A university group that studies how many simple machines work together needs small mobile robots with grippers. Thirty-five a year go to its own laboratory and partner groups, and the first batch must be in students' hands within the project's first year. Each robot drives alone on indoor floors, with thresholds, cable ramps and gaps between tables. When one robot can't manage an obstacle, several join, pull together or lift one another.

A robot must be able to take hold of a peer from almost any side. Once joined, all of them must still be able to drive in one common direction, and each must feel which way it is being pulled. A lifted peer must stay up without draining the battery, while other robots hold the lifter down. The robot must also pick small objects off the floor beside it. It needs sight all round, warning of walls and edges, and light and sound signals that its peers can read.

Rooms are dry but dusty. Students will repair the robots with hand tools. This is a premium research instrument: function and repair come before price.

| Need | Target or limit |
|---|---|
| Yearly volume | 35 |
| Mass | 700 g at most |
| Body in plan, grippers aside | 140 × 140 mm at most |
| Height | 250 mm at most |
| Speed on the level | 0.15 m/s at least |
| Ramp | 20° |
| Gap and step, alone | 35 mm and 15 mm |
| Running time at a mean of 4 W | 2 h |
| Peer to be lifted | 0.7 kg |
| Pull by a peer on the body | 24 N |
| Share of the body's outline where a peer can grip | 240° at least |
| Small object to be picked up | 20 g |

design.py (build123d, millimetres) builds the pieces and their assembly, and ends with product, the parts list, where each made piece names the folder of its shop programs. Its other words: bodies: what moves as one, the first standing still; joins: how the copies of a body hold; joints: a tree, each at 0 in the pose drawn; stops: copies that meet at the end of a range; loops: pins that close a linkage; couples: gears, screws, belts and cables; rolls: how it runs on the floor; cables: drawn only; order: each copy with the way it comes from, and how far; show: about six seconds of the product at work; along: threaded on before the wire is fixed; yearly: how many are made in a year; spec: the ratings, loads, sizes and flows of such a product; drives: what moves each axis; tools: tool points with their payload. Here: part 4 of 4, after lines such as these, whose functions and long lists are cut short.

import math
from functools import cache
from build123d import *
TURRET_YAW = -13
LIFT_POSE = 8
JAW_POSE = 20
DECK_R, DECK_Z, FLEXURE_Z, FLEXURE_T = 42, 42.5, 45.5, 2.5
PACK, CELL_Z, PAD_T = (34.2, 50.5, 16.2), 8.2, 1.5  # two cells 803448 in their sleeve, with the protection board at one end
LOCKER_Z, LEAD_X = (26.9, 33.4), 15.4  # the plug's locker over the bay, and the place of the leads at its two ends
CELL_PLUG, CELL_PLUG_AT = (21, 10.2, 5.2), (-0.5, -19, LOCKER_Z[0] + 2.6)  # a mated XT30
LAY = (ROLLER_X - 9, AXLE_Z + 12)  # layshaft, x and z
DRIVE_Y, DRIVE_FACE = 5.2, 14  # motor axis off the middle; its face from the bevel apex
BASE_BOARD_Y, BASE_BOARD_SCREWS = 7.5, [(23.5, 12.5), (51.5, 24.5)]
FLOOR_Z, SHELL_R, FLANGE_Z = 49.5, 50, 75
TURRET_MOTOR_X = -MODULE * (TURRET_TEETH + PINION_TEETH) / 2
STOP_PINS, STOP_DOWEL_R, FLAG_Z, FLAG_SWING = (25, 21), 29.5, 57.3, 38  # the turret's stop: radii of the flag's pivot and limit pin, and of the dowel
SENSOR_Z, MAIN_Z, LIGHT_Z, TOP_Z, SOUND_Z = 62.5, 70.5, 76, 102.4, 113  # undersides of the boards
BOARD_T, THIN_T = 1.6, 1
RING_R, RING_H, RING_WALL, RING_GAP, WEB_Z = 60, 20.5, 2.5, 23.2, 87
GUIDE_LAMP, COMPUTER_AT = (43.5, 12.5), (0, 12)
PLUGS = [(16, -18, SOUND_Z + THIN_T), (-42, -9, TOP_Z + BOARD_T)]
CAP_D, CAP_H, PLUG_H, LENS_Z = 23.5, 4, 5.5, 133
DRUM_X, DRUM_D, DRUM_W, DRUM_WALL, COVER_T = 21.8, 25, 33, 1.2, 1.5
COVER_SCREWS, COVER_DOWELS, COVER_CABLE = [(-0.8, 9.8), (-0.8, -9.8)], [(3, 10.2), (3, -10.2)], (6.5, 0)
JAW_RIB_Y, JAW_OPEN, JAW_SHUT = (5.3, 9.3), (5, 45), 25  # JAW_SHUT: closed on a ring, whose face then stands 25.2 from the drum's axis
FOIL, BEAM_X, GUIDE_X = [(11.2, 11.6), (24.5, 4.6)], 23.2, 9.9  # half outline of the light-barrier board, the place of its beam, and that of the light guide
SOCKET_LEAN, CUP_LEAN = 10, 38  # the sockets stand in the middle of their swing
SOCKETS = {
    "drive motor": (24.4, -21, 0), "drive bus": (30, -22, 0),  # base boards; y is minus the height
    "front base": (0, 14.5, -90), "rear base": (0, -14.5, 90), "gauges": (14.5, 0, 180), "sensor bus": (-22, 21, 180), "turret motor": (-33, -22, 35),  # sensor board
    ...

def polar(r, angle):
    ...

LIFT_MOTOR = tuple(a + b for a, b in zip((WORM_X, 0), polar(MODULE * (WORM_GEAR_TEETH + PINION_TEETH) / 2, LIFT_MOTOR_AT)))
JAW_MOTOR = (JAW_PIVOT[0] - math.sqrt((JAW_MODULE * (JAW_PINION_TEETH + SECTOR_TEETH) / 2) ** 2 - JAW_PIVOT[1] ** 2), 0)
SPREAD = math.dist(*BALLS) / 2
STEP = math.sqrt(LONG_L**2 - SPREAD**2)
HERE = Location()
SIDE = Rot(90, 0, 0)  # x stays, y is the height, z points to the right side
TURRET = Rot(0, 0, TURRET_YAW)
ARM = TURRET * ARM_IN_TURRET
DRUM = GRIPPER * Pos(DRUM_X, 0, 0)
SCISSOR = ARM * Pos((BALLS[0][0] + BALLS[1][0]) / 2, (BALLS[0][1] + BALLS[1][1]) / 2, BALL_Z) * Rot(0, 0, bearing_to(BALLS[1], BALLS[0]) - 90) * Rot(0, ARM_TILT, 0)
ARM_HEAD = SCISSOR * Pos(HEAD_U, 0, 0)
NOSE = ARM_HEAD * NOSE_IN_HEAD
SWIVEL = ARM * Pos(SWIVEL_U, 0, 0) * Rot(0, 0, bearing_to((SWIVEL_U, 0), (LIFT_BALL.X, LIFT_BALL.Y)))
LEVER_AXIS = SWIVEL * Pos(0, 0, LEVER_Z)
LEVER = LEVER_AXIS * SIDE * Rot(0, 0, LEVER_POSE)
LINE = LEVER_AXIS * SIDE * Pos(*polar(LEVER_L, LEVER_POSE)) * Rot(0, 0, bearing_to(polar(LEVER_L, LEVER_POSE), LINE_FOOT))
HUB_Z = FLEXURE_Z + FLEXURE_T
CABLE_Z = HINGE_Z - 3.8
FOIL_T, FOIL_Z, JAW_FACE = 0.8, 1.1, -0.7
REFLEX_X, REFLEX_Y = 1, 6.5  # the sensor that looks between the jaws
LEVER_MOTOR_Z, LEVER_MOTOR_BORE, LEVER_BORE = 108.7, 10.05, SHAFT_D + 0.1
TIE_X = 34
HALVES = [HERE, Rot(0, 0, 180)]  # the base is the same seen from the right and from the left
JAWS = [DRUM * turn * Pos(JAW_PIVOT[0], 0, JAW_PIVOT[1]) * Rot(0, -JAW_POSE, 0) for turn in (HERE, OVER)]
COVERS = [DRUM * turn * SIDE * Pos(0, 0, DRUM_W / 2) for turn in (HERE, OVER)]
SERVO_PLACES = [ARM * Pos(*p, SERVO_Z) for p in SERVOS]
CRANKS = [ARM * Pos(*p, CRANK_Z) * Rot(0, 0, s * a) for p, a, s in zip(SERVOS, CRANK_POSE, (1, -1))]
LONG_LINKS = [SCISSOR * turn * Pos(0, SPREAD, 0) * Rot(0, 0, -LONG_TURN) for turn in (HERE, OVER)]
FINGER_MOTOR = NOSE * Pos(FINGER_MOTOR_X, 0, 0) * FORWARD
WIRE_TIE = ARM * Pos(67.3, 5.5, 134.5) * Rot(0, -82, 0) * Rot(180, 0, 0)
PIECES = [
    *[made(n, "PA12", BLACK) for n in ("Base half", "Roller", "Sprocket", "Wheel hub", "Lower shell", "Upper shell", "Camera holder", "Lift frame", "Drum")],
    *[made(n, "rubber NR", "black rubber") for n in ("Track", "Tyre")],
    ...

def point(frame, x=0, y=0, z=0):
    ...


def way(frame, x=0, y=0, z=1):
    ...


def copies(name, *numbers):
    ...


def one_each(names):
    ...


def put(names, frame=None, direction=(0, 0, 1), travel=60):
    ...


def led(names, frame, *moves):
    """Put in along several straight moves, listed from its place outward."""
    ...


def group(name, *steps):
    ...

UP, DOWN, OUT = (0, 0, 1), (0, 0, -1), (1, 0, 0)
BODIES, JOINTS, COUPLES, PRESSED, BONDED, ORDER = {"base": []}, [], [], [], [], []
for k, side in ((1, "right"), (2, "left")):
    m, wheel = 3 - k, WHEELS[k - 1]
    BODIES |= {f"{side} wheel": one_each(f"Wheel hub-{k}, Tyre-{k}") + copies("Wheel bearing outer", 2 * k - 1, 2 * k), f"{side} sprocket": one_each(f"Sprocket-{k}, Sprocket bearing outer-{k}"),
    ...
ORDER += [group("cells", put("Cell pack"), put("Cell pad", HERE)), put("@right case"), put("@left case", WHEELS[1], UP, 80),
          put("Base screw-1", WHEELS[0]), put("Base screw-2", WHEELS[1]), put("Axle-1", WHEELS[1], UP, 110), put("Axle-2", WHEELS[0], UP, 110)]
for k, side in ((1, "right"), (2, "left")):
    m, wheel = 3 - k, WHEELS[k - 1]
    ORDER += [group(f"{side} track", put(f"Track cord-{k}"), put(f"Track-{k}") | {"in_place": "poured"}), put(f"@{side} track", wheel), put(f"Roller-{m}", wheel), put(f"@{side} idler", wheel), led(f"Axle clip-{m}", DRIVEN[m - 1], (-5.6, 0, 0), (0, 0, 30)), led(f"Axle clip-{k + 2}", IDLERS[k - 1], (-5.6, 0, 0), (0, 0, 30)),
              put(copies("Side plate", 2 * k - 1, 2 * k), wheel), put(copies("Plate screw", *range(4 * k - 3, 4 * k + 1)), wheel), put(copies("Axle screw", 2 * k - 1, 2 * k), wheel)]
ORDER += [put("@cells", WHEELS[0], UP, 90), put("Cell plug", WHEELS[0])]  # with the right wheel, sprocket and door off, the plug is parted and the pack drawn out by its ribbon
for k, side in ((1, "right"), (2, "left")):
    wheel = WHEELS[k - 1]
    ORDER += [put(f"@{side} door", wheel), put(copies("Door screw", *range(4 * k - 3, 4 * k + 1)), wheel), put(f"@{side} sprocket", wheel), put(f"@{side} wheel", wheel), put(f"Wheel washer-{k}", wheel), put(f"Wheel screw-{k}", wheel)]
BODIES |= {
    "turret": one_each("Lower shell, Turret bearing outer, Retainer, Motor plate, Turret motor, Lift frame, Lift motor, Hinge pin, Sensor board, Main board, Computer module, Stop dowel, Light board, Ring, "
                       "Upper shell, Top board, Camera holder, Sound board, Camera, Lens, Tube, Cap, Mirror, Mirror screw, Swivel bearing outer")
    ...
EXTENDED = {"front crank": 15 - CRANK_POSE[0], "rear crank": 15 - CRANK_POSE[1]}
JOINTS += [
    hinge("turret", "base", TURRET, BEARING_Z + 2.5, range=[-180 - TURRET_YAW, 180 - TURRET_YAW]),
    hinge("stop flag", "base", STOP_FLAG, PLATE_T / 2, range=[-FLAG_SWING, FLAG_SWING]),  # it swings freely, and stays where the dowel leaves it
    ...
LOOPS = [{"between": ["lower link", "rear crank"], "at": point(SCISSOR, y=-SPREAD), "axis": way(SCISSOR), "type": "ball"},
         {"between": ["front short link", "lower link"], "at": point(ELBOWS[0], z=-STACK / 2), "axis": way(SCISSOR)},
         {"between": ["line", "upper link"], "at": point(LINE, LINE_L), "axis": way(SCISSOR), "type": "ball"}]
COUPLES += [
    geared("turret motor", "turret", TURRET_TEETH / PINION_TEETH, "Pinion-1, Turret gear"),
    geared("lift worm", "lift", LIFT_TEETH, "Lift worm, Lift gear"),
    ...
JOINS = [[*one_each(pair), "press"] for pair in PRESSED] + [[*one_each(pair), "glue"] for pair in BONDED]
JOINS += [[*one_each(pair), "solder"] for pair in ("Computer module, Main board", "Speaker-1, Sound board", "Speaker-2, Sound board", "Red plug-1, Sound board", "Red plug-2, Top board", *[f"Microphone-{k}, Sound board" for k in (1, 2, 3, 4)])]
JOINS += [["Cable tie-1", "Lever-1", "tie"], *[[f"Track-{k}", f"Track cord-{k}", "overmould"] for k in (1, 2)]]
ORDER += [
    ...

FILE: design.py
    put("Sensor board", HERE), put(copies("Board spacer", 1, 2, 3, 4), HERE),
    group("computer", put("Main board"), put("Computer module", HERE)),
    put("@computer", HERE), put(copies("Stack screw", 1, 2, 3, 4), HERE), put("Light board", HERE), put("Ring", HERE),
    group("sound", put("Sound board"), put(copies("Speaker", 1, 2) + copies("Microphone", 2, 4) + copies("Red plug"), HERE), put(copies("Microphone", 1, 3), HERE, DOWN)),
    group("lever motor", put("Lever motor, Lever motor shaft"), put("Motor mount", HERE), put(copies("Lever motor screw", 1, 2), HERE), put("Lever pinion", HERE)),
    group("lever", put("Lever"), put("Lever hub", LEVER)), group("line", put("Lift line"), put("Line cup", LINE, OUT, 20)),
    group("arm lift", put("Swivel head"), led("Bevel wheel-3", LEVER_AXIS, (0, -4.3, 0), (0, 0, 30)), put("@lever", LEVER, OUT), put("Lever shaft", LEVER), put("@lever motor", HERE, DOWN), put("Mount screw", SWIVEL * SIDE)),
    # Servos and lever motor are plugged in while the roof is on the bench. The five leads from the tub have loops, and are plugged in with the roof held beside it.
    group("roof", put("Upper shell"), put("Servo-1, Servo output-1", HERE, DOWN), put("Servo-2, Servo output-2", HERE, DOWN), put(copies("Servo screw", 1, 2, 3, 4), HERE, DOWN),
          put("Swivel bearing inner, Swivel bearing outer", HERE), put("Top board", HERE), put("Red plug-2", HERE), put(copies("Top board screw", 1, 2, 3, 4), HERE),
          put("Camera holder", HERE), put(copies("Holder screw", 1, 2), HERE, DOWN), put("Camera", HERE), put("Lens", HERE), put("@sound", HERE), put(copies("Sound board screw", 1, 2, 3), HERE),
          put("Crank-1", HERE), put("Crank disc-1", HERE), put("Crank screw-1", HERE), put("@arm lift", HERE, UP, 80)),
    put("@roof", HERE), put(copies("Shell screw", 1, 2, 3, 4), HERE),
    led("Crank-2", ARM, (0, 0, 5), (40, -40, 0)), put("Crank disc-2", HERE), put("Crank screw-2", HERE),
    group("upper link", put("Upper link"), put("Ball stud-1", LONG_LINKS[0] * Rot(0, -SOCKET_LEAN, 0), DOWN, 20)),
    group("lower link", put("Lower link"), put("Ball stud-2", LONG_LINKS[1] * Rot(0, SOCKET_LEAN, 0), UP, 20)),
    group("finger drive", put("Finger motor, Finger motor shaft"), put("Finger worm", FINGER_MOTOR)),
    group("scissor", put("Arm head"), put("Small insert-3", NOSE, DOWN), put("Reflex sensor", NOSE, OUT), put("@finger drive", FINGER_MOTOR, DOWN), put("Set screw-5", NOSE, DOWN), put("Upper finger", NOSE), put("Lower finger", NOSE, DOWN), put(copies("Finger pin", 1, 2), NOSE * SIDE),
          put("Front short link", ARM_HEAD, (0, 1, 0)), put("Rear short link", ARM_HEAD, (0, -1, 0)), put(copies("Head pin", 1, 2), ARM_HEAD, DOWN), put("@lower link", SCISSOR, DOWN), put("@upper link", SCISSOR),
          put("Ball stud-3, Elbow pin-1, Elbow pin-2", SCISSOR), *[led(f"Pin clip-{n}", SCISSOR, (-4, 0, 0), (0, 0, -30)) for n in (3, 4, 5)]),
    led("@scissor", ARM, (0, 0, 8), (140, 0, 0)), *[put(f"Pin clip-{k}", CRANKS[k - 1], OUT, 40) for k in (1, 2)],
    led("@line", LINE * Rot(0, 0, -CUP_LEAN), (-4.5, 0, 0), (-50, 60, 0)), put("Line pin", LEVER), put("Cable tie") | {"in_place": "tied"}, put("Wire tie") | {"in_place": "tied"},
    group("mirror", put("Cap"), put("Mirror", HERE, DOWN), put("Mirror screw", HERE)),
    put("Tube", HERE), put("@mirror", HERE),
]


# ==== Cables
def on(body, frame, *points):
    return [(body, (frame * Pos(*p)).position) for p in points]


def cable(d, colour, stops):
    listed = lambda v: [round(x, 3) for x in v]
    return {"d": d, "finish": colour + " plastic", "through": [[body, listed(p), listed(heading.normalized())] for body, p, heading in stops]}


def loose(d, colour, *runs):
    """A wire that runs smoothly through its points."""
    stops = sum(runs, [])
    legs = [(b - a).normalized() for (_, a), (_, b) in zip(stops, stops[1:])]
    return cable(d, colour, [(body, p, a + b) for (body, p), a, b in zip(stops, legs[:1] + legs, legs + legs[-1:])])


def laid(d, colour, *runs):
    """A cable that runs straight between its corners, and rounds each with a radius of 3.3 d."""
    corners = sum(runs, [])
    legs = [(b - a).normalized() for (_, a), (_, b) in zip(corners, corners[1:])]
    stops = [(*corners[0], legs[0])]
    for (body, p), a, b in zip(corners[1:], legs, legs[1:]):
        cut = 3.3 * d * math.tan(math.radians(a.get_angle(b)) / 2)
        stops += [(body, p - a * cut, a), (body, p + b * cut, b)] if cut > 0.2 else [(body, p, a + b)]
    return cable(d, colour, stops + [(*corners[-1], legs[-1])])


def harness(frame, spread, *runs):
    """Two supply leads, with a thin signal cable of two or four cores between them."""
    corners, aside = sum(runs, []), Vector(*way(frame, *spread))
    square = lambda a, b: aside - (leg := (b[1] - a[1]).normalized()) * aside.dot(leg)
    shifts = [square(*corners[:2]), *[aside] * (len(corners) - 2), square(*corners[-2:])]
    return [laid(d, colour, [(body, p + s * k) for (body, p), s in zip(corners, shifts)]) for k, d, colour in ((-1, 0.7, WIRE_BLACK), (0, 1, GREY), (1, 0.7, WIRE_RED))]


def above(name, *heights):
    """Points over or under an upright socket."""
    return [(*SOCKETS[name][:2], z) for z in heights]


def before(name, z, *distances):
    """Points in front of a lying socket on the board whose top is at z."""
    x, y, facing = SOCKETS[name]
    return [(x + polar(r, facing)[0], y + polar(r, facing)[1], z + 1.5) for r in distances]


def inside(*points):
    return on("turret", TURRET, *points)


WIRE_RED, WIRE_BLACK, GREY, COPPER = "#d23048", "#18181c", "#8d8a99", "#a9744a"
SENSOR_TOP, MAIN_TOP, UNDER_TOP, RUN_Z, LOOP_Z = SENSOR_Z + BOARD_T, MAIN_Z + BOARD_T, TOP_Z - 2.9, 41, 79.5
CABLES = []
# The battery's leads, AWG 22: from the pack to the plug, then with slack in the case, through the hub, and in a loop to the top board
for colour, s in ((WIRE_RED, 1), (WIRE_BLACK, -1)):
    (px, py, pz), (x, y, _), end, top = CELL_PLUG_AT, SOCKETS["battery"], CELL_PLUG[0] / 2, RUN_Z - 0.6 - 0.6 * s
    pin, z = py + 2.5 * s, pz + 0.7 * s
    CABLES += [laid(1.3, colour, on("base", HERE, (LEAD_X, pin, CELL_Z + PACK[2]), (LEAD_X, pin, pz), (px + end, pin, pz))),
               laid(1.3, colour, on("base", HERE, (px - end, pin, z), (-LEAD_X, pin, z), (-LEAD_X, -7.6, z), (-24.3 + 0.1 * s, -7.6, z), (-24.3 + 0.1 * s, -7.6, top), (0.7 * s, -0.6, top)),
                    inside((0, -0.7 * s, 67.3), (-29, 8 - 0.7 * s, 67.3), (-29, 8 - 0.7 * s, LOOP_Z), (12 - 0.7 * s, 14.5 - 0.7 * s, LOOP_Z), (12 - 0.7 * s, y + 2.5 * s, LOOP_Z), (x, y + 2.5 * s, LOOP_Z), (x, y + 2.5 * s, TOP_Z - 10.7)))]
for half, name, s in zip(HALVES, ("front base", "rear base"), (1, -1)):
    (mx, mz, _), (bx, bz, _), plug_y = SOCKETS["drive motor"], SOCKETS["drive bus"], 2.9 - BASE_BOARD_Y
    CABLES += [*harness(half, (0.6, 0.6, -0.6), on("base", half, (29 + DRIVE_FACE - LAY[0], 4.5, LAY[1]), (mx, 4.5, LAY[1]), (mx, 4.5, -mz), (mx, plug_y, -mz))),
               *harness(half, (0.7, 0.5, 0.6), on("base", half, (bx, plug_y, -bz), (bx, 1.8, -bz), (21.2, 1.9, 26), (21.2, 2.2, RUN_Z), (0, 2.1, RUN_Z)), inside((0, 2.1 * s, SENSOR_TOP + 1.5), *before(name, SENSOR_TOP, 2.5)))]
for k, top in enumerate([(2.4, -0.2), (2.4, 1.8), (-2.2, -1.4), (-0.4, -2.6)]):
    rise = (2.3, -1.8) if k % 2 else (2.6, 0.5)
    CABLES += [laid(0.5, COPPER, on("base", Rot(0, 0, 90 * k), (12, 12, HUB_Z + 0.55), (17.5, 6, HUB_Z + 0.7), (17.5, 0, FLEXURE_Z - 0.45), (9, 0, FLEXURE_Z - 0.5), (*rise, FLEXURE_Z - 1.1)),
                    inside((*top, SENSOR_TOP + 1.5), *before("gauges", SENSOR_TOP, 2.5)))]
CABLES += [
    laid(2.4, GREY, inside(*before("sensor bus", SENSOR_TOP + 1.2, 4.5, 12.6), (-34.6, 21, LOOP_Z + 3.5), (-8, 42, LOOP_Z + 1.5), (20, 28, LOOP_Z + 1), (12, 14, LOOP_Z + 4), *above("to sensors", LOOP_Z + 4, TOP_Z - 6.6))),
    laid(2.2, GREY, inside(*above("main bus", MAIN_TOP + 3.5, LOOP_Z + 6.5), (-28, 33, LOOP_Z + 6.5), (-31, 14, LOOP_Z + 7.5), *above("to computer", LOOP_Z + 8.5, UNDER_TOP - 0.6))),
    *harness(TURRET, (0.6, 0, 0.8), inside(*before("light bus", LIGHT_Z + THIN_T, 2.5, 7), (-16, 39, LOOP_Z + 4), (-16, 30, LOOP_Z + 4), (28, 33, LOOP_Z + 5), *above("to lights", LOOP_Z + 6, UNDER_TOP))),
    *harness(TURRET, (-0.9, 0.4, 0), inside((TURRET_MOTOR_X + 2, -6, 91), *above("turret motor", 91, SENSOR_TOP + 2.9))),
    *harness(TURRET, (0, 1, 0), inside((LIFT_MOTOR[0] - 6, LIFT_MOTOR[1], 94), (27.3, LIFT_MOTOR[1], 94), (31.9, 0, 76), *before("lift motor", SENSOR_TOP, 8.1, 2.5))),
    laid(1.6, WIRE_BLACK, inside((0, 0, LENS_Z - 20), (0, 0, LOOP_Z + 3), (-22, 5, LOOP_Z + 2.5), (-22, -7, LOOP_Z + 2.5), (8, -5, LOOP_Z + 2.5), *above("camera", LOOP_Z + 2, MAIN_TOP + 2.9))),
    *harness(TURRET, (-0.3, 0.9, 0), on("swivel", SWIVEL, (0, 0, LEVER_MOTOR_Z - 29), (0, 0, 75.9)), inside((8, -14, 76.5), *above("lever motor", 92, UNDER_TOP))),
]
for place, name, far in zip(SERVO_PLACES, ("front servo", "rear servo"), (16, 26)):
    x, y, _ = SOCKETS[name]
    CABLES += [laid(0.7, colour, on("turret", place, (-15.8, 0, 0.8 * k - 10.5), (-15.8 - far, 0, 0.8 * k - 10.5)), inside((x, y + k, 88 + 0.8 * k), (x, y + k, UNDER_TOP)))
               for k, colour in ((-1, WIRE_BLACK), (0, WIRE_RED), (1, "#e0603a"))]
# The gripper's two bundles loop from the lugs into the drum; thin leads go on to motor and jaws.
for name, jaw, body, cover, s in zip(("right jaw", "left jaw"), JAWS, ("jaws", "lower jaw"), COVERS, (-1, 1)):
    x, half, pad = COVER_CABLE[0], DRUM_W / 2, SOCKETS["jaw leads"]
    CABLES += [laid(1.7, COPPER, inside(*before(name, SENSOR_TOP, 2.5, 8.3), (32.1, 20.8 * s, CABLE_Z - 0.1), (60, 20.8 * s, CABLE_Z - 0.1), (63, 31 * s, 80), (72, 35 * s, 81)),
                    on("lift", cover, (x, 0, 12), (x, 0, -0.5))),
               laid(0.5, COPPER, on("lift", cover, (x + 0.8, 0, -0.5), (x + 0.8, 0, pad[1] - half), (12.5, 0, pad[1] - half)), on(body, jaw, (pad[0], -pad[1], -3.5), (pad[0], -pad[1], FOIL_Z - FOIL_T)))]
CABLES += [laid(0.5, colour, on("lift", COVERS[0], (COVER_CABLE[0] - 0.4, y, -0.5), (COVER_CABLE[0] - 0.4, y, -3), (JAW_MOTOR[0] + 5, y, -3))) for colour, y in ((WIRE_RED, 0.4), (WIRE_BLACK, -0.4))]
# The light guide of the gripper's outer lamp
CABLES += [laid(1.1, GREY, inside((GUIDE_LAMP[0] + 0.6, GUIDE_LAMP[1], TOP_Z + 2.4), (51.5, 13.5, 105), (70, 11, 126), (89.5, 6.5, 148)), on("jaws", JAWS[0], (15.1, 1.5, 23.7), (GUIDE_X, 0, 13.7), (GUIDE_X, 0, 0.7)))]
# The coiled bundle from the sound board's plug to the top board, with ground, two speaker signals, four microphone signals and 5 V: u, v, z of its inmost and outmost wire
COIL = [((17.5, 24, 120), (12, 22.5, 122)), ((21, 22.5, 123.5), (16, 22, 128.5)), ((26, 21, 124.5), (25, 21, 133.3)), ((29.3, 20, 120), (34.7, 22, 124)), ((26.8, 19, 113), (32.5, 22.5, 111)),
        ((22.5, 17.5, 107.3), (24.5, 22.5, 105.8)), ((17, 16.9, 105.5), (17, 22.5, 105.5))]
COIL_WIRES = (WIRE_BLACK, "#e8e6f2", "#6a4fa3", "#e8e6f2", "#3f62c8", "#e8e6f2", "#e0603a", WIRE_RED)
for k, colour in enumerate(COIL_WIRES):
    CABLES += [loose(0.8, colour, on("turret", ARM, *[[p + (q - p) * k / (len(COIL_WIRES) - 1) for p, q in zip(a, b)] for a, b in COIL]))]
# The arm's six wires: from their plug to the tie on the lever, in a slack loop to the second tie, and round an elbow to the head
RISE = [(25, -27, 126), (25, -10, 141), (30, 0, 148)]
LOOPS_OF_WIRE = {"#e3c234": [(49, 7, 162), (62.5, 8, 158), (69.5, 8, 151)], "#3f8f55": [(49, 6.5, 165), (59.7, 8.5, 164), (66.3, 8, 155)], WIRE_BLACK: [(50, 6, 166.5), (62, 9, 166), (68.5, 8, 156)],
                 "#4f74d8": [(48, 7, 160), (51, 9, 153), (51.3, 9, 139), (56, 9, 133), (61.5, 8.5, 137.5), (65, 7, 143)], WIRE_RED: [(51, -2, 162), (63.5, -1.5, 156), (72, 0, 148)],
                 "#e04a78": [(50, -1.5, 160), (62, -2.5, 154), (69, 0, 147)]}
for k, (colour, slack) in enumerate(LOOPS_OF_WIRE.items()):
    a, b = 0.9 * (k % 3 - 1), 0.9 * (k // 3)
    approach = [(31, -22, 120), (43, -2, 123), (43, 11, 131), (34, 12, 136), (29.5, 9, 143), (32, 3, 149)] if k == 5 else [(u + a, v, z + b) for u, v, z in RISE]
    start = [inside((PLUGS[1][0], PLUGS[1][1] + 2 * k - 5, PLUGS[1][2] + 8), (PLUGS[1][0] + 1, PLUGS[1][1] + 1.5 * k - 4, PLUGS[1][2] + 13)), on("turret", ARM, *approach[:-1]), on("lever", ARM, approach[-1]),
             on("lever", LEVER, *[(TIE_X + x, 4.3 + b, a) for x in (-3, 3)]), on("lever", ARM, *slack[:2]), on("upper link", ARM, *slack[2:]), on("upper link", WIRE_TIE, *[(x, a, b - 0.45) for x in (3, -3)])]
    if k < 4:
        r, z = 8 + 0.85 * k, 0.85 * k
        elbow = [(2 * STEP + polar(r, t)[0], SPREAD + polar(r, t)[1], h) for t, h in ((185, 2), (130, 2.5), (75, 2), (20, 0), (-30, -1.5))]
        rest = [on("lower link", SCISSOR, (15.5 + z, 10, 6), (16.5 + z, 22, 1.5), *elbow[:2]), on("front short link", SCISSOR, *elbow[2:], (32 + z, 23, -1.5)),
                on("arm head", ARM_HEAD, (-5 + z, 13.5, -8), (-1 + z / 2, 12.5, -17.5 + z / 2), (8, 12.3, -19 + z)), on("arm head", NOSE, *[(REFLEX_X - 1 + polar(0.6, 90 * k)[0], y, polar(0.6, 90 * k)[1] + h) for y, h in ((13.5, -7), (14, -2), (11, 0), (8, 0))])]
    else:
        z = 0.9 * (k - 4)
        rest = [on("upper link", SCISSOR, (19 + z, -6, 9), (18.5 + z, -20, 3.6), (18.5 + z, -35, 3.8), (19 + z, -46 + z, 4), (25.5, -47.5 + z, 4)),
                on("rear short link", SCISSOR, (29.5, -41, 5 + z), (31.5, -36, 4 + z), (37, -34.5, 3 + z), (38, -28, 2 + z), (32, -19, 1.5 + z)),
                on("arm head", SCISSOR, (25.5, -11, -3 + z), (22.5, -4, -9)), on("arm head", FINGER_MOTOR, (0, z - 0.5, -23.5), (0, z - 0.5, -20))]
    CABLES += [loose(0.8, colour, *start, *rest)]

product = {
    "name": "S-bot swarm robot",
    "yearly": 35,
    "pieces": {name: piece for some in PIECES for name, piece in some.items()},
    "bodies": BODIES,
    "joins": JOINS,
    "joints": JOINTS,
    "loops": LOOPS,
    "couples": COUPLES,
    "stops": [{"joint": "stop flag", "at": s * FLAG_SWING, "between": one_each("Stop flag, Stop pin-2")} for s in (-1, 1)],
    "rolls": {"along": [1, 0, 0], "wheels": [["right wheel", "Tyre-1"], ["left wheel", "Tyre-2"]]},

    # At the joint: the gearmotor's rated torque and that at its current limit, times the ratio, times 0.9 a spur or bevel stage, 0.28 the lift's greased worm and 0.36 the fingers'.
    "drives": [
        {"joint": "right wheel", "by": one_each("Drive motor-2, Drive motor shaft-2"), "rated": 0.098, "peak": 0.24, "speed": 490},  # 0.02 and 0.05 N m x 6.72
        {"joint": "left wheel", "by": one_each("Drive motor-1, Drive motor shaft-1"), "rated": 0.098, "peak": 0.24, "speed": 490},
        {"joint": "turret", "by": one_each("Turret motor, Turret motor shaft"), "rated": 0.25, "peak": 0.6, "speed": 200},  # 0.04 and 0.095 N m x 7
        {"joint": "lift", "by": one_each("Lift motor, Lift motor shaft"), "rated": 1.12, "peak": 1.35, "speed": 11},  # 0.095 and 0.115 N m x 46.7
        # Here the motor's own friction, geared 3080:1, holds 0.46 N m without current, against 0.15 N m from a carried robot
        {"joint": "jaws", "by": one_each("Jaw motor, Jaw motor shaft"), "rated": 0.47, "peak": 0.64, "speed": 18},  # 0.17 and 0.23 N m x 3.08: each jaw presses on the ring with 15 N
        {"joint": "front crank", "by": one_each("Servo-1, Servo output-1"), "rated": 0.06, "peak": 0.13, "speed": 400},
        {"joint": "rear crank", "by": one_each("Servo-2, Servo output-2"), "rated": 0.06, "peak": 0.13, "speed": 400},
        {"joint": "lever", "by": one_each("Lever motor, Lever motor shaft"), "rated": 0.18, "peak": 0.27, "speed": 120},  # 0.1 and 0.15 N m x 2
        {"joint": "fingers", "by": one_each("Finger motor, Finger motor shaft"), "rated": 0.06, "peak": 0.09, "speed": 70},  # 0.01 and 0.015 N m x 18
    ],
    # The jaws' payload is another s-bot, whose weight acts 107 from the hinge (0.75 N m), while others hold this one down by its ring. It is listed at the teeth
    "tools": [{"on": "Drum-1", "at": point(DRUM, 28), "payload_kg": 0.7}, {"on": "Arm head-1", "at": point(NOSE, 22), "payload_kg": 0.02}],
    # Rails. VBAT: the protected pack, 7.4 V 1.4 Ah, through its XT30 plug and the hub to the top board's 7 A fuse and main MOSFET. The slide switch that works it is also the stop, and cuts every drive.
    #   An outside charger, 8.4 V 0.7 A, plugs in on the top board, between fuse and MOSFET.
    #   VBAT, ground and the I2C bus go from the top board to main, light and sensor board (three 2 A pins each way), and from the sensor board through the hub to both base boards (two 1 A pins).
    #   5 V 3 A on the top board: servos and sound board. 5 V 2 A on the light board: lamps. 5 V and 3.3 V, 2 A each, on the main board: camera and computer module.
    #   3.3 V on top, sensor and base boards: controllers, encoders and sensors. With every drive at its limit the pack gives about 6 A.
    # Motors. Each has a bridge of 4 A MOSFETs, pulsed at 20 kHz; each pulse ends at the limit that the shunt shows: drives and turret 1 A, lift 0.55 A, jaws and lever 0.3 A, fingers 0.2 A.
    #   Its controller keeps the mean voltage under 6 V, reads the shunt, and stops it when the bus falls silent.
    #   Drives: base boards, two leads on doubled pins and four encoder cores. Turret and lift: sensor board, likewise. Jaws: sensor board, right bundle.
    #   Lever: top board, two leads and four encoder cores. Fingers: top board, the arm's two red wires. Servos: top board, three leads each.
    # Sensors. Strain gauges: two full bridges of 9 uV/N, through the hub to a 24-bit converter on the sensor board. Jaw boards: sensor board, right and left bundle.
    #   Reflex sensor: top board, the arm's four other wires. Camera: main board, USB. Microphones and speakers: sound board, by the coiled bundle and the main bus. All others stand on their boards.
    #   The turret finds its zero at the Hall switch over the index magnet, and turns back if it meets its stop first. Hall sensors give the jaws' opening.
    #   Lift, lever and fingers find their zero by current, at the end of their travel.
    # Plugs on the sensor board. Bus: PH, 8 ways. Base boards: SH, 6. Turret and lift: SH, 8. Right jaw: SH, 7. Left jaw: SH, 4. Gauges: GH, 6. Like plugs have the same pin-out.
    "cables": CABLES,
    "order": ORDER,
    "show": [
        {"move": {"front crank": 0, "rear crank": 0, "lever": 0, "roll": 90, "turret": -TURRET_YAW, "jaws": 24, "lift": -LIFT_POSE}, "seconds": 1.2},
        {"move": {"jaws": JAW_SHUT - JAW_POSE}, "seconds": 0.5},
        {"move": {"lift": 55}, "seconds": 0.8},
        {"move": {"turret": 100, **EXTENDED, "fingers": 15}, "seconds": 1.2},
        {"move": {"lever": -34}, "seconds": 0.7},
        {"move": {"fingers": -12}, "seconds": 0.4},
        {"move": {"lever": 0, "turret": -90, "lift": 0, "roll": 30}, "seconds": 1.4},
    ],
    "spec": {"grams": 700, "volts": 7.4, "watts": 4, "run_hours": 2,
             "loads": [{"joint": "lift", "newton_metres": 0.75}, {"on": "Ring-1", "newtons": 24, "way": way(TURRET, -1, 0, 0), "at": point(TURRET, RING_WALL - RING_R, 0, FLANGE_Z + RING_H - 1)}]},
}
